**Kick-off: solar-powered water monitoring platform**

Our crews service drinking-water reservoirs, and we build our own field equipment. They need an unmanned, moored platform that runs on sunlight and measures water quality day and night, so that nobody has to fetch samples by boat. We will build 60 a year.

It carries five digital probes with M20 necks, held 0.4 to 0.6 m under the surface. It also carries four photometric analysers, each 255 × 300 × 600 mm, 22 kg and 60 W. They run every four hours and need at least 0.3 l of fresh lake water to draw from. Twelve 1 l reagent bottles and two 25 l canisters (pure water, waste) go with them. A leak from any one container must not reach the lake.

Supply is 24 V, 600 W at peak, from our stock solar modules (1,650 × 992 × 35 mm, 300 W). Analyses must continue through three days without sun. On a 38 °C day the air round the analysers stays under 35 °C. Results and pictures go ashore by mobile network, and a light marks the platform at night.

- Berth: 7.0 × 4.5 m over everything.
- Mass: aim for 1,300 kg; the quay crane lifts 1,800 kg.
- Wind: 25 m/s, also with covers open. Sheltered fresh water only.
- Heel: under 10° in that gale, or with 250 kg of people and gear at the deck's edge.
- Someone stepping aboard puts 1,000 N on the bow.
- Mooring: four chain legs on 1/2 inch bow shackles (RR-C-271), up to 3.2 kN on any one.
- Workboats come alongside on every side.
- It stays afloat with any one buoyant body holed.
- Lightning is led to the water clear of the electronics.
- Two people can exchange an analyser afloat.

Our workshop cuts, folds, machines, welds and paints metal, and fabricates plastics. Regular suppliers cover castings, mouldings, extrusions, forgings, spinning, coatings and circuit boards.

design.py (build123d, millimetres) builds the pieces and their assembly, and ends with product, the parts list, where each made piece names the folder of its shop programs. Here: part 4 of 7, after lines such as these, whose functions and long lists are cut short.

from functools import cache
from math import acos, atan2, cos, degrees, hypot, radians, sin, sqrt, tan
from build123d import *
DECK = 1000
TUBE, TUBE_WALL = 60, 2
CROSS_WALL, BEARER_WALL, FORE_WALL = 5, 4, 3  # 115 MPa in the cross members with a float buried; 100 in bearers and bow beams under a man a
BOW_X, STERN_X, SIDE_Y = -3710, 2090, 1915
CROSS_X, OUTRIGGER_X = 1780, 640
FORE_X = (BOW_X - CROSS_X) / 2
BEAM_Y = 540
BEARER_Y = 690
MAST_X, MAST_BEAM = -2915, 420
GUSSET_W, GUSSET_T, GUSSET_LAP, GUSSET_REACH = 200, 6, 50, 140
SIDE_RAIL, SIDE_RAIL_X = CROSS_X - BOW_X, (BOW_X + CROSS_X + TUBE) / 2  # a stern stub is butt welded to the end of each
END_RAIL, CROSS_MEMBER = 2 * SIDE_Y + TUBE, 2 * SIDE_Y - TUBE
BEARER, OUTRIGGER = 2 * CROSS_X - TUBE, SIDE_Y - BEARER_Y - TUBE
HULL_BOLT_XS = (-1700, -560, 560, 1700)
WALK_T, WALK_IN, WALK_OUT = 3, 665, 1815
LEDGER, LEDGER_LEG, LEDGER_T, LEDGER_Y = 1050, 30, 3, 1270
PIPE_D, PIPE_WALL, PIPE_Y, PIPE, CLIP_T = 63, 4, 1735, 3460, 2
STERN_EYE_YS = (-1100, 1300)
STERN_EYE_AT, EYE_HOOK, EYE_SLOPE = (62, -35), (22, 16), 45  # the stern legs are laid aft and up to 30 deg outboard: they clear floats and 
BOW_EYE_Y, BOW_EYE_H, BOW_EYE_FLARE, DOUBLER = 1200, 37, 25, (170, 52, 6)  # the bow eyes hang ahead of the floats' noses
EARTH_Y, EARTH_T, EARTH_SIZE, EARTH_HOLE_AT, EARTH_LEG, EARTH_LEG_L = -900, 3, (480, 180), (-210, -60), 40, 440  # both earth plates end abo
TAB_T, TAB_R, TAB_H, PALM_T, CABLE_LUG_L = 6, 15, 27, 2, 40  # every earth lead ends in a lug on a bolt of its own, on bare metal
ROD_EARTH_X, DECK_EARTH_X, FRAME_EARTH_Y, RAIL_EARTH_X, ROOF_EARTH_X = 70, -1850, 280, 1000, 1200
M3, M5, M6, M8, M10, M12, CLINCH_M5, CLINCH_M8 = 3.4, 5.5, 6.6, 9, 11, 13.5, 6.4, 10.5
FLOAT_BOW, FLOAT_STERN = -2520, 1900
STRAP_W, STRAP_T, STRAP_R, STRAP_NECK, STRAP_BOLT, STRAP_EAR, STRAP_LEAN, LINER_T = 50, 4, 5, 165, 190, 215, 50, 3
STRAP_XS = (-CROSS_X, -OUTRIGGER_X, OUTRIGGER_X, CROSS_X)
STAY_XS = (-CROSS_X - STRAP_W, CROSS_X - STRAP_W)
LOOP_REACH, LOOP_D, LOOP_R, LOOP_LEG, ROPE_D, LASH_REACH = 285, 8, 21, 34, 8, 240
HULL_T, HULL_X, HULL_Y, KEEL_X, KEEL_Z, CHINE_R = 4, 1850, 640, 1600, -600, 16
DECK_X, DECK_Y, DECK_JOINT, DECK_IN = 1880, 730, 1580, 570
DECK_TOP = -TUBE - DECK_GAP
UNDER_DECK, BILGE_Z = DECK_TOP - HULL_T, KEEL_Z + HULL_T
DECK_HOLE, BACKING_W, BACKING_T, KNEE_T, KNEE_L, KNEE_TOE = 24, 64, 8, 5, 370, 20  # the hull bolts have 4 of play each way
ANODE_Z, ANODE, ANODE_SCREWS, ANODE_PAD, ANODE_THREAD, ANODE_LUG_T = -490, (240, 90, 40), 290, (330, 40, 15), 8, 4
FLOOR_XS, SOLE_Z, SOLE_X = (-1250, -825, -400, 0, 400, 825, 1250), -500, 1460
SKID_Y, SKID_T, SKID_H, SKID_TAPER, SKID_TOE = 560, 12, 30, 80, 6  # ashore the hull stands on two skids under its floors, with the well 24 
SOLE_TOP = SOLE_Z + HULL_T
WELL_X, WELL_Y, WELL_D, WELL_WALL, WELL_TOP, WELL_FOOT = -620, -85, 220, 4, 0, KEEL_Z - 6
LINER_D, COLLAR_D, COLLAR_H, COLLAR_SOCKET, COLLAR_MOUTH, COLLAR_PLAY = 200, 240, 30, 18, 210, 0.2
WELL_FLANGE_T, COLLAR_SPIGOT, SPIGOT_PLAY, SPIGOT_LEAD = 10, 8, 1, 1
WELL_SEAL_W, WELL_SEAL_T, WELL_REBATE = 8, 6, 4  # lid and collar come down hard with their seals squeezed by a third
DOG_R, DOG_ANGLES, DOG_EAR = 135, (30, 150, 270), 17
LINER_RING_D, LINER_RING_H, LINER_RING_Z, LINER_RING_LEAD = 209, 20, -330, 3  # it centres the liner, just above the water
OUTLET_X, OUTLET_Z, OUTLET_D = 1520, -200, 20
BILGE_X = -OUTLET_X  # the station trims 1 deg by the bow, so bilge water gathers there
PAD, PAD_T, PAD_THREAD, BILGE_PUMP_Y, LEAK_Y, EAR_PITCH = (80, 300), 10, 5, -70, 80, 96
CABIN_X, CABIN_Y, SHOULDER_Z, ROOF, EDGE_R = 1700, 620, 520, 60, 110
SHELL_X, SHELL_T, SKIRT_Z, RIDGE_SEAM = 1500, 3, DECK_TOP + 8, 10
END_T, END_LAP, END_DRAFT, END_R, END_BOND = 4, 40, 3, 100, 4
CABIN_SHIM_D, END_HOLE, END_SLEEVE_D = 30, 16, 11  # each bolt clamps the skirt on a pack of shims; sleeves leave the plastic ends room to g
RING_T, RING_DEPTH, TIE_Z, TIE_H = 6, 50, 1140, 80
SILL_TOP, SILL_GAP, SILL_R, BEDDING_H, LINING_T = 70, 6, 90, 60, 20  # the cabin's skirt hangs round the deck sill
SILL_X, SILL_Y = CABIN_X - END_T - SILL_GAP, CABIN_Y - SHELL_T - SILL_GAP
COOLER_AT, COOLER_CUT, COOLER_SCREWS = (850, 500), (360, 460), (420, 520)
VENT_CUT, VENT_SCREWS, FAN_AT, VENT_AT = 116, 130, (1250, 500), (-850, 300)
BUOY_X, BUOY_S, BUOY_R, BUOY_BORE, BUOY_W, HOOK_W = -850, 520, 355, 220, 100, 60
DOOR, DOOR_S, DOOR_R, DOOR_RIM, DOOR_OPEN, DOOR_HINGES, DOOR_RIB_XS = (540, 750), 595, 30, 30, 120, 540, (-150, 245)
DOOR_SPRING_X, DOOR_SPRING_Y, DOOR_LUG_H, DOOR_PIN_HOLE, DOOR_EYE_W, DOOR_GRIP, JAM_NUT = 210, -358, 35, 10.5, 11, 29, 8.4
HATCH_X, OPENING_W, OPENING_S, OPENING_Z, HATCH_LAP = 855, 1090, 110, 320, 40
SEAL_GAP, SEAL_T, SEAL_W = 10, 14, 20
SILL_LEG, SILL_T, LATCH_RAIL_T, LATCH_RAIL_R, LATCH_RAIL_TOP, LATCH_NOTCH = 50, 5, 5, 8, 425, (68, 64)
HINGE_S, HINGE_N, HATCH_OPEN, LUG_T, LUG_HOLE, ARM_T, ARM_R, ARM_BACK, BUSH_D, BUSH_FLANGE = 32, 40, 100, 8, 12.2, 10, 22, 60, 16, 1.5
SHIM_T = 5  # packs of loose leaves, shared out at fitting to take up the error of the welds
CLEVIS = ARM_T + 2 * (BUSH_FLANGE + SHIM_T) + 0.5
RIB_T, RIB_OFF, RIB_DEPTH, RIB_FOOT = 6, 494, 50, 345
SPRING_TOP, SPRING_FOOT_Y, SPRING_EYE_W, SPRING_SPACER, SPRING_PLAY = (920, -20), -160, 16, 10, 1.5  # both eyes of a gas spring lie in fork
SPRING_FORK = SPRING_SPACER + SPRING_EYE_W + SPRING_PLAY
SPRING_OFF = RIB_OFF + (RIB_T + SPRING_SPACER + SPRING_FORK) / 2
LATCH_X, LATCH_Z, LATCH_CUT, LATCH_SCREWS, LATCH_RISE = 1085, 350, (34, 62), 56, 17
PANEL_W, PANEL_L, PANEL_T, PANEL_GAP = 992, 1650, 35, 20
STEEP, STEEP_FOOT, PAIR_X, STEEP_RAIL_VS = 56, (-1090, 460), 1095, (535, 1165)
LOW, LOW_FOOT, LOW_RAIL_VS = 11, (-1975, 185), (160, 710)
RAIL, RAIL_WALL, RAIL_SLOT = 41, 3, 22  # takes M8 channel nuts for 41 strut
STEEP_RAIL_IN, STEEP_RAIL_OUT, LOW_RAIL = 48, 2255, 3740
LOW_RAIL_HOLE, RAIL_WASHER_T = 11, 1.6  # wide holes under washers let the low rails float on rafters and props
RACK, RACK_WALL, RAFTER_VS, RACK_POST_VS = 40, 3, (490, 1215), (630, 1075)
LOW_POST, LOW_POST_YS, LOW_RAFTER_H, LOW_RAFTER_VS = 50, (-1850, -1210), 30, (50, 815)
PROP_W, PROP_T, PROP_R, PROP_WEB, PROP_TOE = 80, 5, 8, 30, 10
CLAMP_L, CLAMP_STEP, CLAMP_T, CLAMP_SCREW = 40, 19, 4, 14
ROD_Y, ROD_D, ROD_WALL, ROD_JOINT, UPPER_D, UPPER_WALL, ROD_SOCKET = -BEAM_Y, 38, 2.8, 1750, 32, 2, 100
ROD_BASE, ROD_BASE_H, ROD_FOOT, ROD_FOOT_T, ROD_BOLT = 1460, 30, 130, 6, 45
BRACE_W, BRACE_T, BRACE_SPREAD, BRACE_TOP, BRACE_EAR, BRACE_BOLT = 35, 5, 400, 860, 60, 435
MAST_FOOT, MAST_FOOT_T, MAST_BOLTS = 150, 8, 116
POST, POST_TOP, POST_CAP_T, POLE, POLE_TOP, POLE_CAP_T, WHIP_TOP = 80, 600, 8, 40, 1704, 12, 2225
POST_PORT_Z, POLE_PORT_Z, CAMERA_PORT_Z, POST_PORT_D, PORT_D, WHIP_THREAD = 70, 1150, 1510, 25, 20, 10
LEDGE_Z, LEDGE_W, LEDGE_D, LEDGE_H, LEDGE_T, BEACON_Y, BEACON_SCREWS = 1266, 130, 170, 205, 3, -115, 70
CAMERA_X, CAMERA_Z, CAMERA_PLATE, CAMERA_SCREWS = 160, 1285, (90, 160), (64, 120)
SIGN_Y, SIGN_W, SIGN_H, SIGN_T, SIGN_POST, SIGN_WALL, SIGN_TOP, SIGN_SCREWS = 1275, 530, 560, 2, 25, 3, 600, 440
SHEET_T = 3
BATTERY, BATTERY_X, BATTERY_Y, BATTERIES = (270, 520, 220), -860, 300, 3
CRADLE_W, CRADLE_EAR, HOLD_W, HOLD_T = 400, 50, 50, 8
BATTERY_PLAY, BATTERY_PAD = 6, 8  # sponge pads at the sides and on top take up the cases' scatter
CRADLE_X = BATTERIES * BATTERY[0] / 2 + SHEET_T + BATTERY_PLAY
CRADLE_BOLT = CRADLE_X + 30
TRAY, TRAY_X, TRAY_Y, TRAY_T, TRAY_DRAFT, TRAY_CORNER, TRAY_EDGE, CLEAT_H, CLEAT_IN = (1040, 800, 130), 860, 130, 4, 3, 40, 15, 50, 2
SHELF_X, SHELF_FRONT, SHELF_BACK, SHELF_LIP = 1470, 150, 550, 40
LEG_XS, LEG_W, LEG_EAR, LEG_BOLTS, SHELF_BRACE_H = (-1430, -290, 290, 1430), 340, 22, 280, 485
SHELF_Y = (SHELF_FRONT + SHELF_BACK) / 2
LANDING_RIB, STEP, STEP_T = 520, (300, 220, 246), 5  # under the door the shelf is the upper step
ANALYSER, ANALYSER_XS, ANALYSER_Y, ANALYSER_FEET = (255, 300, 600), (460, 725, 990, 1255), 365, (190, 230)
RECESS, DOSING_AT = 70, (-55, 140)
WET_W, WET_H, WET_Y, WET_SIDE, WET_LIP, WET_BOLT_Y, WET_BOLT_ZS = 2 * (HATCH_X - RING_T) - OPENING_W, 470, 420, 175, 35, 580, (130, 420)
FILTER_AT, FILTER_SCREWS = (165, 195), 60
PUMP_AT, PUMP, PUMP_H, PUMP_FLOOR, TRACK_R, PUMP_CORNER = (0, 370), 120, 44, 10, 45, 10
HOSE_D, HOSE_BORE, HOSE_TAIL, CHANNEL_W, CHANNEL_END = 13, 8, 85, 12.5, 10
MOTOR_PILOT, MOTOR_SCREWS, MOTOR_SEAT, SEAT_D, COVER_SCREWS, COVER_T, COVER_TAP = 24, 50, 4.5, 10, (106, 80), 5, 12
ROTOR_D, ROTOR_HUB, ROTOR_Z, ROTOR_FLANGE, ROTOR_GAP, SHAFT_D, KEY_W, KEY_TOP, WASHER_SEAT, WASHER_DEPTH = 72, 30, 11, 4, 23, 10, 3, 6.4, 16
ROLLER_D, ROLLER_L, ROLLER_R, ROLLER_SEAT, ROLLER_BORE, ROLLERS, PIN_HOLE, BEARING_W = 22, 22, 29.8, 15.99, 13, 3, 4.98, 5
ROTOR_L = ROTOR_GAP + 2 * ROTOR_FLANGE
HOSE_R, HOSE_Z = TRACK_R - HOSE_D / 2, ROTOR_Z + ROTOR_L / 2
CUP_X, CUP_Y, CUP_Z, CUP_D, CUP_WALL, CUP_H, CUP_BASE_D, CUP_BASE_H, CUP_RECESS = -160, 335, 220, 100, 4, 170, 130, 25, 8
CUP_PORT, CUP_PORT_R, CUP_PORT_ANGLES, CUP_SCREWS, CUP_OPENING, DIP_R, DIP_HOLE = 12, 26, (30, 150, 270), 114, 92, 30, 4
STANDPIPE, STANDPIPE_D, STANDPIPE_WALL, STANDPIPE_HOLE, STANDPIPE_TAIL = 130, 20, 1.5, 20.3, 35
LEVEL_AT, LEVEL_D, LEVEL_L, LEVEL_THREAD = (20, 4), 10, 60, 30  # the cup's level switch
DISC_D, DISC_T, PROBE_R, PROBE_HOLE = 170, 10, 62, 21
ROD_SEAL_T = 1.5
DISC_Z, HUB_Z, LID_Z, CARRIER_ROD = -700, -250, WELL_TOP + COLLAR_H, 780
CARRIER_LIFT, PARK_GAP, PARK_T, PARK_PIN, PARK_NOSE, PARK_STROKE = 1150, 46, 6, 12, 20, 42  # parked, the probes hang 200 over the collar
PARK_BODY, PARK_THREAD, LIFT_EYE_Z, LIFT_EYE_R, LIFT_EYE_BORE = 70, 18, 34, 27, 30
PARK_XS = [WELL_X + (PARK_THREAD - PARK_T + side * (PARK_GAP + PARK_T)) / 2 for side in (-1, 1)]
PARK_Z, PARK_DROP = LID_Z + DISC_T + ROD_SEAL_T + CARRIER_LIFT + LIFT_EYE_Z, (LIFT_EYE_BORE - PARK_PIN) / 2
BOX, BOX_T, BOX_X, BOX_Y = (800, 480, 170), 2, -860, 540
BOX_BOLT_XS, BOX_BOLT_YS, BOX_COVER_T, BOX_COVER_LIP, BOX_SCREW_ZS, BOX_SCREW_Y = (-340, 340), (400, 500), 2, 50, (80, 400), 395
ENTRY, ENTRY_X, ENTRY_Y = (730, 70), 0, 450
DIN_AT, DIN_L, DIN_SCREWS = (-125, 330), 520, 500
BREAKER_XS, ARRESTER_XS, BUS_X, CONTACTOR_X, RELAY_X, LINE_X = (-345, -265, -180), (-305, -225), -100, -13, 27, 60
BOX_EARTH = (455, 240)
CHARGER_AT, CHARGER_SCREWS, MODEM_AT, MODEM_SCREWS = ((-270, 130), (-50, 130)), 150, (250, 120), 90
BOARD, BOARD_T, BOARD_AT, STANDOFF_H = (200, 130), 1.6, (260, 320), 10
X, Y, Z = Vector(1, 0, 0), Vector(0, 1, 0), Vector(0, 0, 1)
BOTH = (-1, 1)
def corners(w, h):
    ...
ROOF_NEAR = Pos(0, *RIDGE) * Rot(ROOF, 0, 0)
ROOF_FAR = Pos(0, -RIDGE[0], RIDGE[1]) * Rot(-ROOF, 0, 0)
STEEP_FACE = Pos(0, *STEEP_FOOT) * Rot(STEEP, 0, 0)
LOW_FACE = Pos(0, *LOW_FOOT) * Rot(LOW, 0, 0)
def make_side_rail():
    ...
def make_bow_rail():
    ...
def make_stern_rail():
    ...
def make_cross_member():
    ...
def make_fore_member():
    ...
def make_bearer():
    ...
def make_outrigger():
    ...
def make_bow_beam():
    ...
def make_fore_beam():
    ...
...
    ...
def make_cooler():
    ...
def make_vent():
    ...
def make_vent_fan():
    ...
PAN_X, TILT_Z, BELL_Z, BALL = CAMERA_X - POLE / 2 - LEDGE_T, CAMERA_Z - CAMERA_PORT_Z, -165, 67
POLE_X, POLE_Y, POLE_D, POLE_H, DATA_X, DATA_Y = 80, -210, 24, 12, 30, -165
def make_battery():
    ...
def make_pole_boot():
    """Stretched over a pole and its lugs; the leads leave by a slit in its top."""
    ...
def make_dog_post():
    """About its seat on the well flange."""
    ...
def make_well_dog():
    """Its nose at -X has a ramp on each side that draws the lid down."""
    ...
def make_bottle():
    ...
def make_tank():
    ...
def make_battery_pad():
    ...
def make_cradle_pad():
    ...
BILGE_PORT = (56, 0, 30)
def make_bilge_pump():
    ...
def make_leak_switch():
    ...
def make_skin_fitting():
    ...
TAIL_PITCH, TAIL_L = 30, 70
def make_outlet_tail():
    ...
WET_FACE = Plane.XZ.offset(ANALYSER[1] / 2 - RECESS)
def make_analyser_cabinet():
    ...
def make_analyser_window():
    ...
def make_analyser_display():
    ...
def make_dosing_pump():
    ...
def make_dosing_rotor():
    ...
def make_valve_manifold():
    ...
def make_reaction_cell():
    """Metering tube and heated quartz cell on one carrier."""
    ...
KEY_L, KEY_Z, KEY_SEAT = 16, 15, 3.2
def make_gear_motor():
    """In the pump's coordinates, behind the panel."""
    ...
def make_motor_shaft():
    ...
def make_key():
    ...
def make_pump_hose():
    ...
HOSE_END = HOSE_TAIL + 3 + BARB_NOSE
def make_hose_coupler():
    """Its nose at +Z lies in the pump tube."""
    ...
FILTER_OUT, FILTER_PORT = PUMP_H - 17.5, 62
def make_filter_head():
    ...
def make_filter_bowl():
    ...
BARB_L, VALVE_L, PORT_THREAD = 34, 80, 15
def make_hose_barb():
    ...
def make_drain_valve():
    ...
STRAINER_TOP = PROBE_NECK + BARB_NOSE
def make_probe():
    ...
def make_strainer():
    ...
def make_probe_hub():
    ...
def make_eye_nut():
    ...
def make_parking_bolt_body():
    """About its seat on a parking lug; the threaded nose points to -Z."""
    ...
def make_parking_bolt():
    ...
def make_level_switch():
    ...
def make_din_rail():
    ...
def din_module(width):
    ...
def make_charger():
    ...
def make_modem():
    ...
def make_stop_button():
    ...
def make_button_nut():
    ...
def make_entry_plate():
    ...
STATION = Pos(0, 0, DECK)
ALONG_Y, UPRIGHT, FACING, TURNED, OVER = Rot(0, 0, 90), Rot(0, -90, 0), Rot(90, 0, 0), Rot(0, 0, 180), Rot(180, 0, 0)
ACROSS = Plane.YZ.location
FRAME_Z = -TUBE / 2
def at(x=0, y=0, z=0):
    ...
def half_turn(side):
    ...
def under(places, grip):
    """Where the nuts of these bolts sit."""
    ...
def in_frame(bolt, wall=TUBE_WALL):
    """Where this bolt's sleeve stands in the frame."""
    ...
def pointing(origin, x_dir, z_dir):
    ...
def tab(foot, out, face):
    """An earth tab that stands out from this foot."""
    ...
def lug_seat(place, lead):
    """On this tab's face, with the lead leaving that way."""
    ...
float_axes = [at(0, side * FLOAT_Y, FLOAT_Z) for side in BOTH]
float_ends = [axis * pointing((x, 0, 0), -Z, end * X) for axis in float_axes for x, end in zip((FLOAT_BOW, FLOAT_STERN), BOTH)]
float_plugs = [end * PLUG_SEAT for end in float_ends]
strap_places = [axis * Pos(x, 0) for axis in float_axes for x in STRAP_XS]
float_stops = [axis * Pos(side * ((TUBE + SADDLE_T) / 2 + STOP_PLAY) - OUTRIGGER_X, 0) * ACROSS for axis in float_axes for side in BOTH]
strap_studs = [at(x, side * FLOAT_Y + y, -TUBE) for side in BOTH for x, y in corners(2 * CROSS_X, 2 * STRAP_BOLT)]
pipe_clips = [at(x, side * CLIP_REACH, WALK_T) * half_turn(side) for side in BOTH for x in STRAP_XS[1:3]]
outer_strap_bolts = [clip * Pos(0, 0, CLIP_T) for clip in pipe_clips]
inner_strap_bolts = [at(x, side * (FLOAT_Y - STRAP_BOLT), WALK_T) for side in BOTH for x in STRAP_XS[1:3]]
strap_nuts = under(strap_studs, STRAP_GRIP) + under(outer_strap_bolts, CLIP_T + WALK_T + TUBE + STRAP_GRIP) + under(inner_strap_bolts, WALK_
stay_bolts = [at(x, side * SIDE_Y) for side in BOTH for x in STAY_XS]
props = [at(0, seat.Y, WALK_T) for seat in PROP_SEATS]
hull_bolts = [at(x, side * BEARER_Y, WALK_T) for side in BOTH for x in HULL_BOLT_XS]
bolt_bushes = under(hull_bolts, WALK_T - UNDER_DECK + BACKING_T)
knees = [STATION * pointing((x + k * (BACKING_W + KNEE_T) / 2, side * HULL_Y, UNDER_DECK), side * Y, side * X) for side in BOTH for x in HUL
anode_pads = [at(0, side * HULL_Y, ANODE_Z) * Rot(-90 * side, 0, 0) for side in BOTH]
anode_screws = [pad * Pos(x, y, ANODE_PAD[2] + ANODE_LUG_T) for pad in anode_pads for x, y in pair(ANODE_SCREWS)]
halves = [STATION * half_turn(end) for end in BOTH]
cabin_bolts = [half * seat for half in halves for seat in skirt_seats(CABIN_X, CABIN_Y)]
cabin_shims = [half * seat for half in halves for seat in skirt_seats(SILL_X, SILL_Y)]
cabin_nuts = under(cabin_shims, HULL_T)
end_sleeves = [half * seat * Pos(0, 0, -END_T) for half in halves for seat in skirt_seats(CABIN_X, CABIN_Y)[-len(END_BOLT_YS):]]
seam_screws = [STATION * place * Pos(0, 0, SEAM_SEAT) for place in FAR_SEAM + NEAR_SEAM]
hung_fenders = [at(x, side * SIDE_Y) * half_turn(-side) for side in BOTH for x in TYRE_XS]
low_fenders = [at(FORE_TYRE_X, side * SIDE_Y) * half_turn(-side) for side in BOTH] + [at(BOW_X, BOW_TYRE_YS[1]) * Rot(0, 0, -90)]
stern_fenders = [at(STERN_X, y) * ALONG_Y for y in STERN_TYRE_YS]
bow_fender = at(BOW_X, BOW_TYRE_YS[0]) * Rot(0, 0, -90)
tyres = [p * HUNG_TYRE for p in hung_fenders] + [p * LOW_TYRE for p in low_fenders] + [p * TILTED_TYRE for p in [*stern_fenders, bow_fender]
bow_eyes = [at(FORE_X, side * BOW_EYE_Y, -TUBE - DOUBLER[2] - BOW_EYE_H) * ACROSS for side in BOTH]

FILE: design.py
stern_eyes = [at(CROSS_X, y) * FACING * Pos(*STERN_EYE_AT) for y in STERN_EYE_YS]
shackles = [eye * Pos(0, -BOW_DROP - BOW_AT) for eye in bow_eyes + stern_eyes]
shackle_pins = [p * Pos(0, 0, JAW + SHACKLE_D) for p in shackles]
sign_screws = [at(CROSS_X + SIGN_POST / 2, SIGN_Y + y, SIGN_Z + z) * ACROSS for y, z in corners(SIGN_W, SIGN_SCREWS)]

rod = at(BOW_X, ROD_Y)
rod_bolts = [rod * Pos(0, side * y, z) for y, z in ((ROD_BOLT, ROD_Z), (BRACE_BOLT, ROD_BASE_H + BRACE_T)) for side in BOTH]
aft_brace_bolt = rod * Pos(BRACE_BOLT, 0, BRACE_T)
mast = at(MAST_X)
mast_bolts = [mast * Pos(x, y, POST_Z) for x, y in corners(MAST_BOLTS, MAST_BOLTS)]
beacon = mast * Pos(0, BEACON_Y, LEDGE_Z)
beacon_screws = under([beacon * Pos(*p) for p in pair(BEACON_SCREWS)], LEDGE_T)
camera = mast * Pos(POLE / 2 + LEDGE_T, 0, CAMERA_PORT_Z)
camera_ball = camera * Pos(PAN_X, 0, TILT_Z)
camera_screws = under([camera * ACROSS * Pos(*p) for p in corners(*CAMERA_SCREWS)], LEDGE_T)

# Left hatch, right hatch, door; on each hatch, the side toward -X first
door = STATION * DOOR_SEAT
hatch_sides = [(hand * HATCH_X, side) for hand in BOTH for side in BOTH]
rib_xs = [x + side * RIB_OFF for x, side in hatch_sides]
hinges = [STATION * ROOF_NEAR * Pos(x, -HINGE_S, HINGE_N) * ACROSS for x in rib_xs]
hinges += [door * Pos(DOOR_PIVOT, side * DOOR_HINGES / 2, HINGE_N) * FACING for side in BOTH]
pivot_bushes = [hinge * flip * Pos(0, 0, ARM_T / 2) for hinge in hinges for flip in (Location(), OVER)]
hinge_shims = [hinge * flip * Pos(0, 0, CLEVIS / 2 - SHIM_T) for hinge in hinges for flip in (Location(), OVER)]
pivot_bolts = [hinge * Pos(0, 0, CLEVIS / 2 + LUG_T) for hinge in hinges]
gas_springs = [STATION * pointing(SPRING_FOOT + X * (x + side * SPRING_OFF), X, SPRING_HEAD - SPRING_FOOT) for x, side in hatch_sides]
foot_pins = [STATION * pointing(SPRING_FOOT + X * (x + side * (RIB_OFF - RIB_T / 2)), Y, -side * X) for x, side in hatch_sides]
spring_lugs = [STATION * ROOF_NEAR * pointing((x + side * (RIB_OFF + RIB_T + SPRING_FORK), -SPRING_TOP[0], SPRING_TOP[1]), -side * Y, side * X) for x, side in hatch_sides]
head_pins = [p * Pos(0, 0, RIB_T / 2) for p in spring_lugs]
head_spacers = [p * Pos(0, 0, -RIB_T - SPRING_FORK) for p in head_pins]
foot_spacers, long_spacers = ([p * Pos(0, 0, z) for p in foot_pins] for z in (-RIB_T - SPRING_SPACER, RING_T - LONG_SHOULDER))
door_spring = door * pointing(DOOR_FOOT, Y, DOOR_HEAD - DOOR_FOOT)
door_pins = [door * pointing(eye + side * Y * DOOR_PIN_OFF, side * X, side * Y) for eye, side in zip((DOOR_HEAD, DOOR_FOOT), BOTH)]
door_jam_nuts = [p * Pos(0, 0, k * JAM_NUT - DOOR_GRIP) for p in door_pins for k in range(2)]
latches = [at(hand * LATCH_X, -CABIN_Y - SEAL_GAP - SHELL_T, LATCH_Z) * FACING for hand in BOTH] + [door * DOOR_LATCH]
latch_screws = [latch * Pos(x, LATCH_RISE, LATCH_PLATE) for latch in latches for x, _ in pair(LATCH_SCREWS)]
parking_bolt = at(PARK_XS[1] + PARK_T / 2, WELL_Y, PARK_Z) * ACROSS
stop_button = STATION * STOP_SEAT

steep, low = STATION * STEEP_FACE * Pos(0, 0, -PANEL_T), STATION * LOW_FACE * Pos(0, 0, -PANEL_T)
panels = [steep * Pos(hand * PAIR_X + side * (PANEL_W + PANEL_GAP) / 2, PANEL_L / 2) for hand in BOTH for side in BOTH]
panels += [low * Pos(side * (PANEL_L + PANEL_GAP) / 2, PANEL_W / 2) * Rot(0, 0, 90 * side) for side in BOTH]
steep_rails = [steep * Pos(hand * STEEP_RAIL_X, v) * half_turn(hand) for hand in BOTH for v in STEEP_RAIL_VS]
low_rails = [low * Pos(0, v) for v in LOW_RAIL_VS]
rail_lines = [(steep * Pos(hand * PAIR_X, v), PANEL_W) for hand in BOTH for v in STEEP_RAIL_VS] + [(rail, PANEL_L) for rail in low_rails]
end_clamps = [line * Pos(side * (w + PANEL_GAP / 2), 0) * Rot(0, 0, -90 * side) for line, w in rail_lines for side in BOTH]
mid_clamps = [line * ALONG_Y for line, _ in rail_lines]
clamp_screws = [line * Pos(k * (w + PANEL_GAP / 2 + CLAMP_SCREW), 0, CLAMP_STEP) for line, w in rail_lines for k in (-1, 0, 1)]
channel_nuts = [p * Pos(0, 0, -CLAMP_STEP - RAIL_WALL - 8) for p in clamp_screws]
steep_rail_screws = [rail * Pos(x, 0, RAIL_WALL - RAIL) for rail in steep_rails for x in STEEP_RAIL_HOLES]
low_rail_screws = [rail * Pos(x, 0, RAIL_WALL + RAIL_WASHER_T - RAIL) for rail in low_rails for x in LOW_RAIL_HOLES]
prop_screws = [rail * Pos(0, 0, RAIL_WALL + RAIL_WASHER_T - RAIL) for rail in low_rails]
LOW_GRIP = RAIL_WASHER_T + RAIL_WALL
rail_nuts = under(steep_rail_screws, RAIL_WALL + RACK) + under(low_rail_screws, LOW_GRIP + LOW_RAFTER_H) + under(prop_screws, LOW_GRIP + PROP_T)
rail_caps = [rail * Pos(STEEP_RAIL / 2, 0, -RAIL / 2) * ACROSS for rail in steep_rails] + [rail * half_turn(side) * Pos(LOW_RAIL / 2, 0, -RAIL / 2) * ACROSS for rail in low_rails for side in BOTH]

glands = [STATION * p for p in NEAR_GLANDS + FAR_GLANDS]
shell_screws = under([STATION * COOLER_SEAT * Pos(*p) for p in corners(*COOLER_SCREWS)] + [STATION * seat * Pos(*p) for seat in VENT_SEATS for p in corners(VENT_SCREWS, VENT_SCREWS)], SHELL_T)
skin_fittings = [at(side * OUTLET_X, side * HULL_Y, OUTLET_Z) * Rot(-90 * side, 0, 0) for side in BOTH]
outlet_tails = under(skin_fittings, HULL_T)
bilge_pump = at(BILGE_X, BILGE_PUMP_Y, BILGE_Z + PAD_T) * TURNED
pad_screws = [at(BILGE_X + x, y, BILGE_Z + PAD_T + 3) for x, y in PAD_SCREWS]
cradle = at(BATTERY_X, BATTERY_Y, SOLE_TOP)
batteries = [cradle * Pos((k - 1) * BATTERY[0], 0, SHEET_T) for k in range(BATTERIES)]
battery_cleats = [cradle * Pos(0, side * (BATTERY[1] / 2 + BATTERY_PLAY), CLEAT_H / 2) * Rot(-90 * side, 0, 0) for side in BOTH]
hold_bolts = [cradle * Pos(side * CRADLE_BOLT, 0, BATTERY_TOP + HOLD_T) for side in BOTH]
tray = at(TRAY_X, TRAY_Y, SOLE_TOP)
tray_cleats = [tray * Rot(0, 0, 90 * k) * Pos(TRAY[k % 2] / 2 - CLEAT_IN, 0, CLEAT_H / 2) * ACROSS for k in range(4)]
bottles = [tray * Pos(x, y, TRAY_T) for x, y in BOTTLES]
tanks = [tray * Pos(x, y, TRAY_T) for x, y in TANKS]
shelf_bolts = [at(x, y) for x, y in SHELF_BOLTS]
unit_bolts = [at(x, y, -SHEET_T) * OVER for x, y in UNIT_BOLTS]
shelf_nuts = under(shelf_bolts, 2 * SHEET_T) + under(unit_bolts, SHEET_T + BOX_T)
analysers = [at(x, ANALYSER_Y) for x in ANALYSER_XS]
analyser_screws = [at(x, y, -SHEET_T) * OVER for x, y in ANALYSER_SCREWS]
dosing_axes = [p * WET_FACE.location * Pos(*DOSING_AT) for p in analysers]

wet = STATION * TURNED
panel_bolts = [STATION * pointing((side * (WET_W / 2 + RING_T), -WET_BOLT_Y, z), Y, side * X) for side in BOTH for z in WET_BOLT_ZS]
pump = wet * Pos(PUMP_AT[0], WET_Y, PUMP_AT[1]) * FACING
rollers = [pump * Pos(p.X, p.Y, ROTOR_Z + (ROTOR_L - ROLLER_L) / 2) for p in ROLLER_PLACES]
roller_bearings = [p * Pos(0, 0, z) for p in rollers for z in (0, ROLLER_L - BEARING_W)]
motor_screws = [pump * Pos(x, y, MOTOR_SEAT) for x, y in corners(MOTOR_SCREWS, MOTOR_SCREWS)]
cover_screws = [pump * Pos(x, y, PUMP_H + COVER_T) for x, y in corners(*COVER_SCREWS)]
rotor_seat = pump * Pos(0, 0, ROTOR_Z + ROTOR_L - WASHER_DEPTH)
hose_tails = [pump * Pos(side * HOSE_R, 0, HOSE_Z) * Rot(-90, 0, 0) for side in BOTH]
water_filter = wet * Pos(FILTER_AT[0], WET_Y, FILTER_AT[1]) * FACING
filter_screws = under([water_filter * Pos(*p) for p in pair(FILTER_SCREWS)], SHEET_T)
cup = wet * Pos(CUP_X, CUP_Y, CUP_Z)
level_switch = cup * Pos(*LEVEL_AT, CUP_FLOOR + CUP_H + COVER_T)
cup_key = cup * Pos(0, 0, CUP_FLOOR) * Rot(0, 0, CUP_PORT_ANGLES[1])
cup_ports = [cup * Pos(p) * OVER for p in CUP_PORTS]
cup_screws = [cup * Pos(x, y, CUP_BASE_H) for x, y in pair(CUP_SCREWS)]

well = at(WELL_X, WELL_Y)
probe_seats = [well * Pos(p.X, p.Y, DISC_Z) for p in PROBE_PLACES]
carrier_nuts = [well * Pos(0, 0, z) * OVER for z in (DISC_Z, HUB_Z, LID_Z - DISC_T)] + [well * Pos(0, 0, DISC_Z + DISC_T)]
CARRIER_TOP = LID_Z + DISC_T + ROD_SEAL_T + 13
lid_glands = [well * Pos(p.X, p.Y, LID_Z + DISC_T) for p in PROBE_PLACES[:2]]
dogs = [well * Rot(0, 0, angle) * Pos(DOG_R, 0, WELL_TOP) for angle in DOG_ANGLES]

# Each at the tip of a barb and pointing into its hose; a clip is drawn with the end of hose that it grips
small_barbs = [
    probe_seats[0] * Pos(0, 0, STRAINER_TOP),
    *[water_filter * Pos(side * FILTER_PORT, 0, FILTER_OUT) * Rot(0, 90 * side, 0) for side in BOTH],
    *[tail * Pos(0, 0, -HOSE_END) * OVER for tail in hose_tails],
    cup_ports[0] * Pos(0, 0, BARB_L),
    cup_ports[2] * Pos(0, 0, VALVE_L),
    *[tail * Pos(TAIL_PITCH / 2, 0, TAIL_L) for tail in outlet_tails],
]
large_barbs = [cup_ports[1] * Pos(0, 0, STANDPIPE_TAIL), bilge_pump * Pos(BILGE_PORT) * Rot(0, 90, 0), *[tail * Pos(-TAIL_PITCH / 2, 0, TAIL_L) for tail in outlet_tails]]

box = at(BOX_X)
box_back = box * Pos(0, BOX_IN) * FACING
device_screws = under([box_back * Pos(*p) for p in DEVICE_SCREWS], BOX_T)
din_screws = [box_back * Pos(x, z, 1) for x, z in DIN_HOLES]
spacers = [box_back * Pos(*p) for p in BOARD_POSTS]
board_screws = [p * Pos(0, 0, STANDOFF_H + BOARD_T) for p in spacers]
box_cover_screws = [box * pointing((side * (BOX[0] / 2 + BOX_COVER_T), BOX_SCREW_Y, z), Y, side * X) for side in BOTH for z in BOX_SCREW_ZS]

# Earth points, each a lug's seat and the metal under it; the two on the hatches first
END_RING_X = HATCH_X + (OPENING_W + RING_T) / 2
earth_legs = [at(-CROSS_X, EARTH_Y, -TUBE), at(FORE_X, ROD_Y, -TUBE)]
earth_plates = [p * Pos(0, -EARTH_LEG / 2, -EARTH_LEG_L) * FACING for p in earth_legs]
roof_tabs = [STATION * ROOF_NEAR * Pos(hand * ROOF_EARTH_X, -HINGE_S, TAB_H) * FACING for hand in BOTH]
sill_tabs = [tab((end * END_RING_X, side * (SILL_Y - HULL_T), 0), -side * Y, -end * X) for end, side in ((-1, -1), (1, -1), (-1, 1))]
deck_tab = tab((DECK_EARTH_X, 0, DECK_TOP), Z, -X)
frame_tabs = [tab((-CROSS_X - TUBE / 2, FRAME_EARTH_Y, FRAME_Z), -X, Z), tab((BOW_X + ROD_EARTH_X, ROD_Y, -TUBE), -Z, -Y)]
rail_earths = [steep * Pos(hand * RAIL_EARTH_X, STEEP_RAIL_VS[1], -RAIL) * ALONG_Y * OVER for hand in BOTH]
roof_earths = [lug_seat(p, -hand * X) for p, hand in zip(roof_tabs, BOTH)]
ring_earths = [STATION * pointing((end * (END_RING_X - RING_T / 2), -WET_BOLT_Y, WET_BOLT_ZS[0]), -Z, -end * X) for end in BOTH]
sill_earths = [lug_seat(p, Z) for p in sill_tabs]
box_earth, arrester_earth = box * pointing((-BOX[0] / 2, *BOX_EARTH), -Z, -X), box * pointing((BOX_T - BOX[0] / 2, *BOX_EARTH), Y, X)
deck_earth, frame_earth, rod_earth = lug_seat(deck_tab, Y), lug_seat(frame_tabs[0], -Y), lug_seat(frame_tabs[1], -Z)
plate_earth = earth_plates[1] * Pos(*EARTH_HOLE_AT) * TURNED * OVER
earth_points = [(p, grip) for seats, grip in ((rail_earths, RAIL_WALL), (roof_earths, TAB_T), (ring_earths, RING_T), (sill_earths, TAB_T), ([box_earth], BOX_T + PALM_T),
                                              ([deck_earth, frame_earth, rod_earth], TAB_T), ([plate_earth], EARTH_T)) for p in seats]


if __name__ == "__main__":
    assembly = Compound(children=[
        *[at(SIDE_RAIL_X, side * SIDE_Y, FRAME_Z) * make_side_rail() for side in BOTH],  # Side rail
        at(BOW_X, 0, FRAME_Z) * ALONG_Y * make_bow_rail(),  # Bow rail-1
        at(STERN_X, 0, FRAME_Z) * ALONG_Y * make_stern_rail(),  # Stern rail-1
        *[at(end * CROSS_X, 0, FRAME_Z) * ALONG_Y * make_cross_member() for end in BOTH],  # Cross member
        at(FORE_X, 0, FRAME_Z) * ALONG_Y * make_fore_member(),  # Fore member-1
        *[at(0, side * BEARER_Y, FRAME_Z) * make_bearer() for side in BOTH],  # Bearer
        *[at(x, side * (SIDE_Y + BEARER_Y) / 2, FRAME_Z) * Rot(0, 0, 90 * side) * make_outrigger() for side in BOTH for x in STRAP_XS[1:3]],  # Outrigger
        *[at((FORE_X - CROSS_X) / 2, side * BEAM_Y, FRAME_Z) * make_bow_beam() for side in BOTH],  # Bow beam
        at((BOW_X + FORE_X) / 2, BEAM_Y, FRAME_Z) * make_fore_beam(),  # Fore beam-1
        at((BOW_X + FORE_X) / 2, -BEAM_Y, FRAME_Z) * make_brace_beam(),  # Brace beam-1
        *[at((CROSS_X + STERN_X) / 2, side * y, FRAME_Z) * make_stern_stub() for y in (BEAM_Y, SIDE_Y) for side in BOTH],  # Stern stub
        at(FORE_X - (TUBE + MAST_BEAM) / 2, 0, FRAME_Z) * make_mast_beam(),  # Mast beam-1
        at(FORE_X - TUBE / 2, 0, -TUBE - GUSSET_T) * make_mast_gusset(),  # Mast gusset-1
        *[at(x, side * END_RAIL / 2, FRAME_Z) * half_turn(-side) * FACING * make_tube_cap() for x in (BOW_X, STERN_X) for side in BOTH],  # Tube cap
        at(FORE_X - TUBE / 2 - MAST_BEAM, 0, FRAME_Z) * TURNED * ACROSS * make_tube_cap(),  # Tube cap-5
        *[STATION * pointing((end * BEARER / 2, side * LEDGER_Y, 0), -end * Y, -Z) * make_ledger() for end in BOTH for side in BOTH],  # Ledger
        *[at(FORE_X, side * BOW_EYE_Y, -TUBE - DOUBLER[2]) * ALONG_Y * make_eye_doubler() for side in BOTH],  # Eye doubler
        *[p * TURNED * make_bow_eye() for p in bow_eyes],  # Bow eye
        *[p * make_mooring_eye() for p in stern_eyes],  # Mooring eye
        *[p * Pos(0, 0, -EARTH_LEG_L / 2) * UPRIGHT * make_earth_leg() for p in earth_legs],  # Earth leg
        *[p * make_earth_plate() for p in earth_plates],  # Earth plate
        *[p * make_frame_tab() for p in frame_tabs],  # Frame tab
        *[p * make_earth_tab() for p in [*roof_tabs, *sill_tabs, deck_tab]],  # Earth tab
        *[p * cable_lug(BOND_D) for p in [*rail_earths, *roof_earths, *ring_earths, *sill_earths, box_earth, arrester_earth]],  # Earth lug
        *[p * cable_lug(DOWN_LEAD_D) for p in (frame_earth, rod_earth, plate_earth)],  # Large earth lug
        deck_earth * make_galvanic_isolator(),  # Galvanic isolator-1
        *[p * Pos(0, 0, PALM_T) * hex_bolt(8, 20) for p, _ in earth_points],  # Earth bolt
        *[p * Pos(0, 0, -grip) * OVER * lock_nut(8) for p, grip in earth_points],  # Earth nut
        *[p * Pos(side * LOOP_REACH, 0) * make_fender_loop() for p in hung_fenders for side in BOTH],  # Fender loop
        *[STATION * pointing((end * CROSS_X, LOW_POST_YS[0], 0), Z, Y) * make_front_post() for end in BOTH],  # Front post
        *[STATION * pointing((end * CROSS_X, LOW_POST_YS[1], 0), Z, Y) * make_rear_post() for end in BOTH],  # Rear post
        *[low * Pos(end * CROSS_X, LOW_RAFTER_V, -RAIL - LOW_RAFTER_H / 2) * ALONG_Y * make_low_rafter() for end in BOTH],  # Low rafter
        *[at(CROSS_X, SIGN_Y + side * SIGN_W / 2, SIGN_TOP / 2) * UPRIGHT * make_sign_post() for side in BOTH],  # Sign post
        *[mast * Pos(0, 0, k * MAST_FOOT_T) * make_mast_plate() for k in range(2)],  # Mast plate
        *[p * Pos(0, 0, -25) * pin(12, 25) for p in strap_studs],  # Strap stud
        *[in_frame(p) * make_rail_sleeve() for p in [*stay_bolts, aft_brace_bolt, *rod_bolts]],  # Rail sleeve
        *[in_frame(p, BEARER_WALL) * make_bearer_sleeve() for p in hull_bolts],  # Bearer sleeve
        *[in_frame(p) * make_outrigger_sleeve() for p in outer_strap_bolts + inner_strap_bolts],  # Outrigger sleeve
        *[at(0, side * WALK_Y) * half_turn(side) * make_walkway() for side in BOTH],  # Walkway
        *[at(0, side * y, -RACK / 2) * make_middle_stiffener() for side in BOTH for y in STIFFENER_YS],  # Middle stiffener
        *[at(end * END_STIFFENER_X, side * y, -RACK / 2) * make_end_stiffener() for side in BOTH for y in STIFFENER_YS for end in BOTH],  # End stiffener
        props[0] * make_front_prop(),  # Front prop-1
        props[1] * make_rear_prop(),  # Rear prop-1
        *[at(-PIPE / 2, side * PIPE_Y, WALK_T + CLIP_T + PIPE_D / 2) * ACROSS * make_edge_pipe() for side in BOTH],  # Edge pipe
        *[p * make_pipe_clip() for p in pipe_clips],  # Pipe clip
        at(CROSS_X - SIGN_POST / 2 - SIGN_T, SIGN_Y, SIGN_Z) * ACROSS * make_notice_board(),  # Notice board-1
        *[p * cap_screw(5, 35) for p in sign_screws],  # Sign screw
        *[p * lock_nut(5) for p in under(sign_screws, SIGN_POST + SIGN_T)],  # Sign nut
        *[axis * Pos(FLOAT_BOW, 0) * ACROSS * make_float_tube() for axis in float_axes],  # Float tube
        *[axis * pointing((FLOAT_BOW, 0, 0), -Z, X) * make_float_core() for axis in float_axes],  # Float core
        *[p * ACROSS * make_float_saddle() for p in strap_places],  # Float saddle
        *[p * make_float_stop() for p in float_stops],  # Float stop
        *[p * make_float_end() for p in float_ends],  # Float end
        *[p * make_float_plug() for p in float_plugs],  # Float plug
        *[p * make_float_strap() for p in strap_places],  # Float strap
        *[p * make_strap_liner() for p in strap_places],  # Strap liner
        *[axis * Pos(x, 0) * half_turn(side) * make_float_stay() for axis, side in zip(float_axes, BOTH) for x in STAY_XS],  # Float stay
        *[p * hex_bolt(12, 90) for p in outer_strap_bolts + inner_strap_bolts],  # Strap bolt
        *[p * lock_nut(12) for p in strap_nuts],  # Strap nut
        *[p * hex_bolt(10, 80) for p in [*stay_bolts, aft_brace_bolt]],  # Stay bolt
        *[p * lock_nut(10) for p in under(stay_bolts, TUBE + STRAP_T) + under([aft_brace_bolt], TUBE + BRACE_T)],  # Stay nut

        *[p * make_tyre() for p in tyres],  # Tyre
        *[p * make_fender_rope() for p in hung_fenders],  # Fender rope
        *[p * make_side_lashing() for p in low_fenders],  # Side lashing
        *[p * make_stern_lashing() for p in stern_fenders],  # Stern lashing
        bow_fender * make_bow_lashing(),  # Bow lashing-1
        *[p * make_shackle() for p in shackles],  # Shackle
        *[p * hex_bolt(SHACKLE_PIN, SHACKLE_BOLT) for p in shackle_pins],  # Shackle pin
        *[p * lock_nut(SHACKLE_PIN) for p in under(shackle_pins, 2 * (JAW + SHACKLE_D))],  # Shackle nut
        *[p * Pos(0, SHACKLE_PIN / 2) * make_chain() for p in shackles],  # Mooring chain
        STATION * make_hull_bottom(),  # Hull bottom-1
        *[at(0, side * (HULL_Y - HULL_T / 2)) * half_turn(side) * make_hull_side() for side in BOTH],  # Hull side
        *[at(x, 0, BILGE_Z) * make_hull_floor() for x in FLOOR_XS],  # Hull floor
        *[at(0, side * SKID_Y, KEEL_Z) * make_hull_skid() for side in BOTH],  # Hull skid
        at(0, 0, SOLE_Z) * make_sole(),  # Sole-1
        *[at(0, side * GUNWALE_Y, UNDER_DECK) * half_turn(side) * make_gunwale() for side in BOTH],  # Gunwale
        *[at(end * DECK_JOINT, 0, UNDER_DECK) * half_turn(end) * make_end_deck() for end in BOTH],  # End deck
        *[half * make_deck_sill() for half in halves],  # Deck sill
        *[p * make_hull_knee() for p in knees],  # Hull knee
        *[at(x, side * LIP_Y, UNDER_DECK - BACKING_T) * half_turn(side) * make_bolt_backing() for side in BOTH for x in HULL_BOLT_XS],  # Bolt backing
        *[p * make_anode_pad() for p in anode_pads],  # Anode pad
        *[p * Pos(0, 0, ANODE_PAD[2]) * make_anode() for p in anode_pads],  # Anode
        *[p * hex_bolt(8, 16) for p in anode_screws],  # Anode screw
        well * Pos(0, 0, WELL_FOOT) * make_probe_well(),  # Probe well-1
        well * Pos(0, 0, WELL_TOP - WELL_FLANGE_T) * make_well_flange(),  # Well flange-1
        well * Pos(0, 0, -DECK) * make_well_liner(),  # Well liner-1
        well * Pos(0, 0, WELL_TOP) * make_well_collar(),  # Well collar-1
        well * Pos(0, 0, LINER_RING_Z) * make_liner_ring(),  # Liner ring-1
        *[well * Pos(0, 0, z) * washer(COLLAR_D - 2 * WELL_SEAL_W, COLLAR_D, WELL_SEAL_T) for z in (WELL_TOP + WELL_REBATE - WELL_SEAL_T, LID_Z - WELL_REBATE)],  # Well seal
        *[p * make_dog_post() for p in dogs],  # Dog post
        *[p * make_well_dog() for p in dogs],  # Well dog
        *[p * lock_nut(10) for p in under(dogs, WELL_FLANGE_T)],  # Dog nut
        at(BILGE_X, 0, BILGE_Z) * make_bilge_pad(),  # Bilge pad-1
        *[p * Pos(0, 0, DECK_TOP - WALK_T) * make_frame_pad() for p in hull_bolts],  # Frame pad
        *[p * hex_bolt(12, 120) for p in hull_bolts],  # Hull bolt
        *[p * make_bolt_bush() for p in bolt_bushes],  # Bolt bush
        *[p * Pos(0, 0, BOLT_BUSH_T) * washer(13, 37, HULL_WASHER_T) for p in bolt_bushes],  # Hull washer
        *[p * Pos(0, 0, BOLT_BUSH_T + HULL_WASHER_T) * lock_nut(12) for p in bolt_bushes],  # Hull nut
        *[p * make_skin_fitting() for p in skin_fittings],  # Skin fitting
        *[p * make_outlet_tail() for p in outlet_tails],  # Outlet tail
        bilge_pump * make_bilge_pump(),  # Bilge pump-1
        at(BILGE_X, LEAK_Y, BILGE_Z + PAD_T) * make_leak_switch(),  # Leak switch-1
        *[p * cap_screw(5, 12) for p in pad_screws],  # Pad screw
        cradle * make_battery_cradle(),  # Battery cradle-1
        *[p * make_battery_cleat() for p in battery_cleats],  # Battery cleat
        *[p * make_battery() for p in batteries],  # Battery
        *[p * Pos(side * POLE_X, POLE_Y, BATTERY[2]) * make_pole_boot() for p in batteries for side in BOTH],  # Pole boot
        *[p * OVER * make_battery_pad() for p in [*battery_cleats, cradle * Pos(0, 0, BATTERY_TOP)]],  # Battery pad
        *[cradle * half_turn(side) * Pos(SHEET_T - CRADLE_X, 0, BATTERY[2] - CLEAT_H) * ACROSS * make_cradle_pad() for side in BOTH],  # Cradle pad
        cradle * Pos(0, 0, BATTERY_TOP) * make_hold_down(),  # Hold-down-1
        *[p * hex_bolt(8, 25) for p in hold_bolts],  # Hold-down bolt
        *[p * lock_nut(8) for p in under(hold_bolts, HOLD_T + SHEET_T)],  # Hold-down nut
        tray * Pos(0, 0, TRAY[2]) * OVER * make_spill_tray(),  # Spill tray-1
        *[p * make_tray_end() for p in tray_cleats],  # Tray end
        tray * Pos(0, 0, TRAY_T) * make_bottle_rack(),  # Bottle rack-1
        *[p * make_bottle() for p in bottles],  # Reagent bottle
        tanks[0] * make_tank(),  # Pure water tank-1
        tanks[1] * make_tank(),  # Waste tank-1
        *[at(x, SHELF_Y, SOLE_TOP) * half_turn(-x) * make_shelf_leg() for x in LEG_XS],  # Shelf leg
        at(0, SHELF_Y + LEG_W / 2 + SHEET_T, SOLE_TOP + SHELF_BRACE_H / 2) * FACING * make_shelf_brace(),  # Shelf brace-1
        STATION * make_shelf(),  # Shelf-1
        at(0, SHELF_Y, -SHEET_T - RACK / 2) * make_landing_rib(),  # Landing rib-1
        at(0, SHELF_FRONT - STEP[1] / 2, SOLE_TOP) * make_step(),  # Step-1
        *[p * hex_bolt(6, 16) for p in shelf_bolts + unit_bolts],  # Shelf bolt
        *[p * lock_nut(6) for p in shelf_nuts],  # Shelf nut
        *[p * make_analyser_cabinet() for p in analysers],  # Analyser cabinet
        *[p * make_analyser_window() for p in analysers],  # Analyser window
        *[p * make_analyser_display() for p in analysers],  # Analyser display
        *[p * make_dosing_pump() for p in analysers],  # Dosing pump
        *[p * make_dosing_rotor() for p in dosing_axes],  # Dosing rotor
        *[p * make_valve_manifold() for p in analysers],  # Valve manifold
        *[p * make_reaction_cell() for p in analysers],  # Reaction cell
        *[p * cap_screw(6, 12) for p in analyser_screws],  # Analyser screw
        wet * make_wet_panel(),  # Wet panel-1
        *[p * hex_bolt(8, 20) for p in panel_bolts],  # Panel bolt
        *[p * make_large_clinch_nut() for p in under(panel_bolts, RING_T + SHEET_T)],  # Panel nut
        cup * make_cup_bracket(),  # Cup bracket-1
        pump * make_pump_housing(),  # Pump housing-1
        pump * make_gear_motor(),  # Gear motor-1
        pump * make_motor_shaft(),  # Motor shaft-1
        *[p * cap_screw(5, 16) for p in motor_screws],  # Motor screw
        pump * Pos(KEY_SEAT, 0, KEY_Z) * make_key(),  # Rotor key-1
        pump * Pos(0, 0, ROTOR_Z) * make_pump_rotor(),  # Pump rotor-1
        *[p * make_pump_roller() for p in rollers],  # Pump roller
        *[p * washer(8.5, 16, BEARING_W) for p in roller_bearings],  # Bearing outer ring
        *[p * washer(5, 8.5, BEARING_W) for p in roller_bearings],  # Bearing inner ring
        *[p * Pos(0, 0, z) * washer(5.05, 8, 0.5) for p in rollers for z in (-0.5, ROLLER_L)],  # Roller shim
        *[p * Pos(0, 0, BEARING_W) * washer(5.05, 8, ROLLER_L - 2 * BEARING_W) for p in rollers],  # Roller sleeve
        *[p * Pos(0, 0, -ROTOR_FLANGE) * pin(5, 30) for p in rollers],  # Roller pin
        rotor_seat * washer(5.3, 15, 1.2),  # Rotor washer-1
        rotor_seat * Pos(0, 0, 1.2) * cap_screw(5, 12),  # Rotor screw-1
        pump * Pos(0, 0, HOSE_Z) * make_pump_hose(),  # Pump hose-1
        *[p * Pos(0, 0, -HOSE_TAIL) * make_hose_coupler() for p in hose_tails],  # Hose coupler
        *[p * Pos(0, 0, -PUMP / 2 - CLIP_W) * hose_clip(HOSE_D, HOSE_D + 2) for p in hose_tails],  # Tube clip
        *[p * Pos(0, 0, -CLIP_W) * hose_clip(SMALL_BARB, 14) for p in small_barbs],  # Hose clip
        *[p * Pos(0, 0, -CLIP_W) * hose_clip(LARGE_BARB, 27) for p in large_barbs],  # Large hose clip
        pump * Pos(0, 0, PUMP_H) * make_pump_cover(),  # Pump cover-1
        *[p * cap_screw(5, 14) for p in cover_screws],  # Pump cover screw
        water_filter * make_filter_head(),  # Filter head-1
        water_filter * make_filter_bowl(),  # Filter bowl-1
        *[p * cap_screw(6, 16) for p in filter_screws],  # Filter screw
        cup * make_cup_base(),  # Cup base-1
        cup_key * make_cup_wall(),  # Cup wall-1
        cup * Pos(0, 0, CUP_FLOOR + CUP_H) * make_cup_lid(),  # Cup lid-1
        cup_key * Pos(0, 0, CUP_H - COVER_T) * make_lid_spigot(),  # Lid spigot-1
        level_switch * make_level_switch(),  # Level switch-1
        level_switch * Pos(0, 0, -COVER_T) * OVER * nut(LEVEL_D, 5),  # Level nut-1
        cup * Pos(CUP_PORTS[1] - Z * STANDPIPE_TAIL) * make_standpipe(),  # Standpipe-1
        cup_ports[0] * make_hose_barb(),  # Hose barb-1
        cup_ports[2] * make_drain_valve(),  # Drain valve-1
        *[p * cap_screw(5, 35) for p in cup_screws],  # Cup screw
        *[p * lock_nut(5) for p in under(cup_screws, CUP_BASE_H + SHEET_T)],  # Cup nut
        box * make_control_box(),  # Control box-1
        *[p * make_clinch_nut() for p in under(box_cover_screws, BOX_COVER_T + BOX_T)],  # Clinch nut
        box_back * Pos(*DIN_AT) * make_din_rail(),  # DIN rail-1
        *[p * cap_screw(5, 10) for p in din_screws],  # DIN screw
        *[p * lock_nut(5) for p in under(din_screws, 1 + BOX_T)],  # DIN nut
        *[box_back * Pos(x, DIN_AT[1]) * din_module(36) for x in BREAKER_XS[:2]],  # Solar isolator
        *[box_back * Pos(x, DIN_AT[1]) * din_module(36) for x in ARRESTER_XS],  # Surge arrester
        box_back * Pos(BREAKER_XS[2], DIN_AT[1]) * din_module(36),  # Battery breaker-1
        box_back * Pos(CONTACTOR_X, DIN_AT[1]) * din_module(54),  # Contactor-1
        box_back * Pos(BUS_X, DIN_AT[1]) * din_module(110),  # Fuse block-1
        box_back * Pos(RELAY_X, DIN_AT[1]) * din_module(18),  # Cooler relay-1
        box_back * Pos(LINE_X, DIN_AT[1]) * din_module(36),  # Line arrester-1
        box_back * Pos(*CHARGER_AT[0]) * make_charger(),  # Steep charger-1
        box_back * Pos(*CHARGER_AT[1]) * make_charger(),  # Low charger-1
        box_back * Pos(*MODEM_AT) * make_modem(),  # Modem-1
        *[p * cap_screw(5, 10) for p in device_screws],  # Device screw
        *[p * make_spacer() for p in spacers],  # Board spacer
        box_back * Pos(*BOARD_AT, STANDOFF_H) * make_controller_board(),  # Controller board-1
        *[p * cap_screw(3, 6) for p in under(spacers, BOX_T) + board_screws],  # Board screw
        stop_button * make_stop_button(),  # Stop button-1
        stop_button * Pos(0, 0, -SHELL_T) * OVER * make_button_nut(),  # Button nut-1
        box * Pos(ENTRY_X, ENTRY_Y, BOX[1]) * make_entry_plate(),  # Entry plate-1
        box * make_box_cover(),  # Box cover-1
        *[p * cap_screw(5, 10) for p in box_cover_screws],  # Box cover screw
        well * Pos(0, 0, CARRIER_TOP - CARRIER_ROD) * pin(12, CARRIER_ROD),  # Carrier rod-1
        well * Pos(0, 0, DISC_Z) * make_probe_disc(),  # Probe disc-1
        well * Pos(0, 0, LID_Z - DISC_T) * make_well_spigot(),  # Well spigot-1
        well * Pos(0, 0, LID_Z) * make_well_lid(),  # Well lid-1
        *[p * lock_nut(12) for p in carrier_nuts],  # Carrier nut
        well * Pos(0, 0, HUB_Z) * make_probe_hub(),  # Probe hub-1
        lid_glands[0] * make_gland(12),  # Hose gland-1
        lid_glands[1] * make_gland(6),  # Probe gland-1
        well * Pos(0, 0, LID_Z + DISC_T) * washer(12, 28, ROD_SEAL_T),  # Rod seal-1
        well * Pos(0, 0, LID_Z + DISC_T + ROD_SEAL_T) * ALONG_Y * make_eye_nut(),  # Eye nut-1
        probe_seats[0] * make_strainer(),  # Intake strainer-1
        probe_seats[1] * make_probe(),  # Temperature probe-1
        probe_seats[2] * make_probe(),  # pH probe-1
        probe_seats[3] * make_probe(),  # Oxygen probe-1
        probe_seats[4] * make_probe(),  # Conductivity probe-1
        probe_seats[5] * make_probe(),  # Turbidity probe-1
        *[p * Pos(0, 0, DISC_T) * nut(20, 10) for p in probe_seats],  # Probe nut
        STATION * make_near_shell(),  # Near shell-1
        STATION * make_far_shell(),  # Far shell-1
        *[at(x + side * (OPENING_W + RING_T) / 2) * make_ring_frame() for x, side in hatch_sides],  # Ring frame
        *[at(x) * make_spring_cheek() for x in rib_xs],  # Spring cheek
        *[at(x) * make_parking_lug() for x in PARK_XS],  # Parking lug
        at(sum(PARK_XS) / 2, WELL_Y, PARK_Z + LIFT_EYE_R) * make_parking_stop(),  # Parking stop-1
        parking_bolt * make_parking_bolt_body(),  # Parking bolt body-1
        parking_bolt * make_parking_bolt(),  # Parking bolt-1
        parking_bolt * Pos(0, 0, -PARK_T) * OVER * nut(PARK_NOSE, 10),  # Parking nut-1
        *[half * END_PLACE * make_cabin_end() for half in halves],  # Cabin end
        *[half * END_PLACE * make_seam_bedding() for half in halves],  # Seam bedding
        *[p * make_seam_screw() for p in seam_screws],  # Seam screw
        *[half * make_cabin_bedding() for half in halves],  # Cabin bedding
        STATION * make_left_lining(),  # Left lining-1
        STATION * make_middle_lining(),  # Middle lining-1
        STATION * make_right_lining(),  # Right lining-1
        *[half * END_PLACE * make_end_lining() for half in halves],  # End lining
        *[at(hand * HATCH_X, SHELL_T - CABIN_Y, OPENING_Z - SILL_LEG) * make_hatch_sill() for hand in BOTH],  # Hatch sill
        *[hinge * Pos(0, 0, side * (CLEVIS + LUG_T) / 2) * make_hinge_lug() for hinge in hinges for side in BOTH],  # Hinge lug
        *[p * make_cabin_bolt() for p in cabin_bolts],  # Cabin bolt
        *[p * washer(M8, CABIN_SHIM_D, SILL_GAP) for p in cabin_shims],  # Cabin shim
        *[p * washer(8.4, END_SLEEVE_D, END_T) for p in end_sleeves],  # End sleeve
        *[p * make_large_clinch_nut() for p in cabin_nuts],  # Cabin nut
        *[at(hand * HATCH_X) * make_hatch_seal() for hand in BOTH],  # Hatch seal
        STATION * COOLER_SEAT * make_cooler(),  # Cabin cooler-1
        STATION * VENT_SEATS[0] * make_vent_fan(),  # Vent fan-1
        STATION * VENT_SEATS[1] * make_vent(),  # Vent-1
        *[p * cap_screw(6, 16) for p in shell_screws],  # Shell screw
        *[p * make_gland() for p in glands],  # Cable gland
        *[p * nut(20, 10) for p in under(glands, SHELL_T)],  # Gland nut
        STATION * ROOF_FAR * Pos(BUOY_X, BUOY_S - sqrt(BUOY_BORE**2 - HOOK_W**2 / 4)) * make_buoy_hook(),  # Buoy hook-1
        STATION * ROOF_FAR * Pos(BUOY_X, BUOY_S) * make_lifebuoy(),  # Lifebuoy-1
        at(-HATCH_X) * make_left_hatch(),  # Left hatch-1
        at(HATCH_X) * make_right_hatch(),  # Right hatch-1
        *[at(x) * make_hatch_rib() for x in rib_xs],  # Hatch rib
        *[p * make_spring_lug() for p in spring_lugs],  # Spring lug
        *[at(hand * HATCH_X) * make_latch_rail() for hand in BOTH],  # Latch rail
        *[at(hand * HATCH_X) * make_hatch_lining() for hand in BOTH],  # Hatch lining
        door * make_door(),  # Door-1
        door * make_door_frame(),  # Door frame-1
        door * make_door_seal(),  # Door seal-1
        door * make_door_lining(),  # Door lining-1
        *[door * Pos(x, 0, SEAL_GAP - RACK / 2) * ALONG_Y * make_door_rib() for x in DOOR_RIB_XS],  # Door rib
        door * Pos(DOOR_CROSS_RIB_X, 0, SEAL_GAP - RACK / 2) * make_door_cross_rib(),  # Door cross rib-1
        *[p * make_door_stop() for p in hinges[4:]],  # Door stop
        *[p * Pos(0, 0, -DOOR_GRIP - LUG_T / 2) * make_door_lug() for p in door_pins],  # Door lug
        door_spring * gas_spring_tube(DOOR_STROKE, *DOOR_SPRING),  # Door spring tube-1
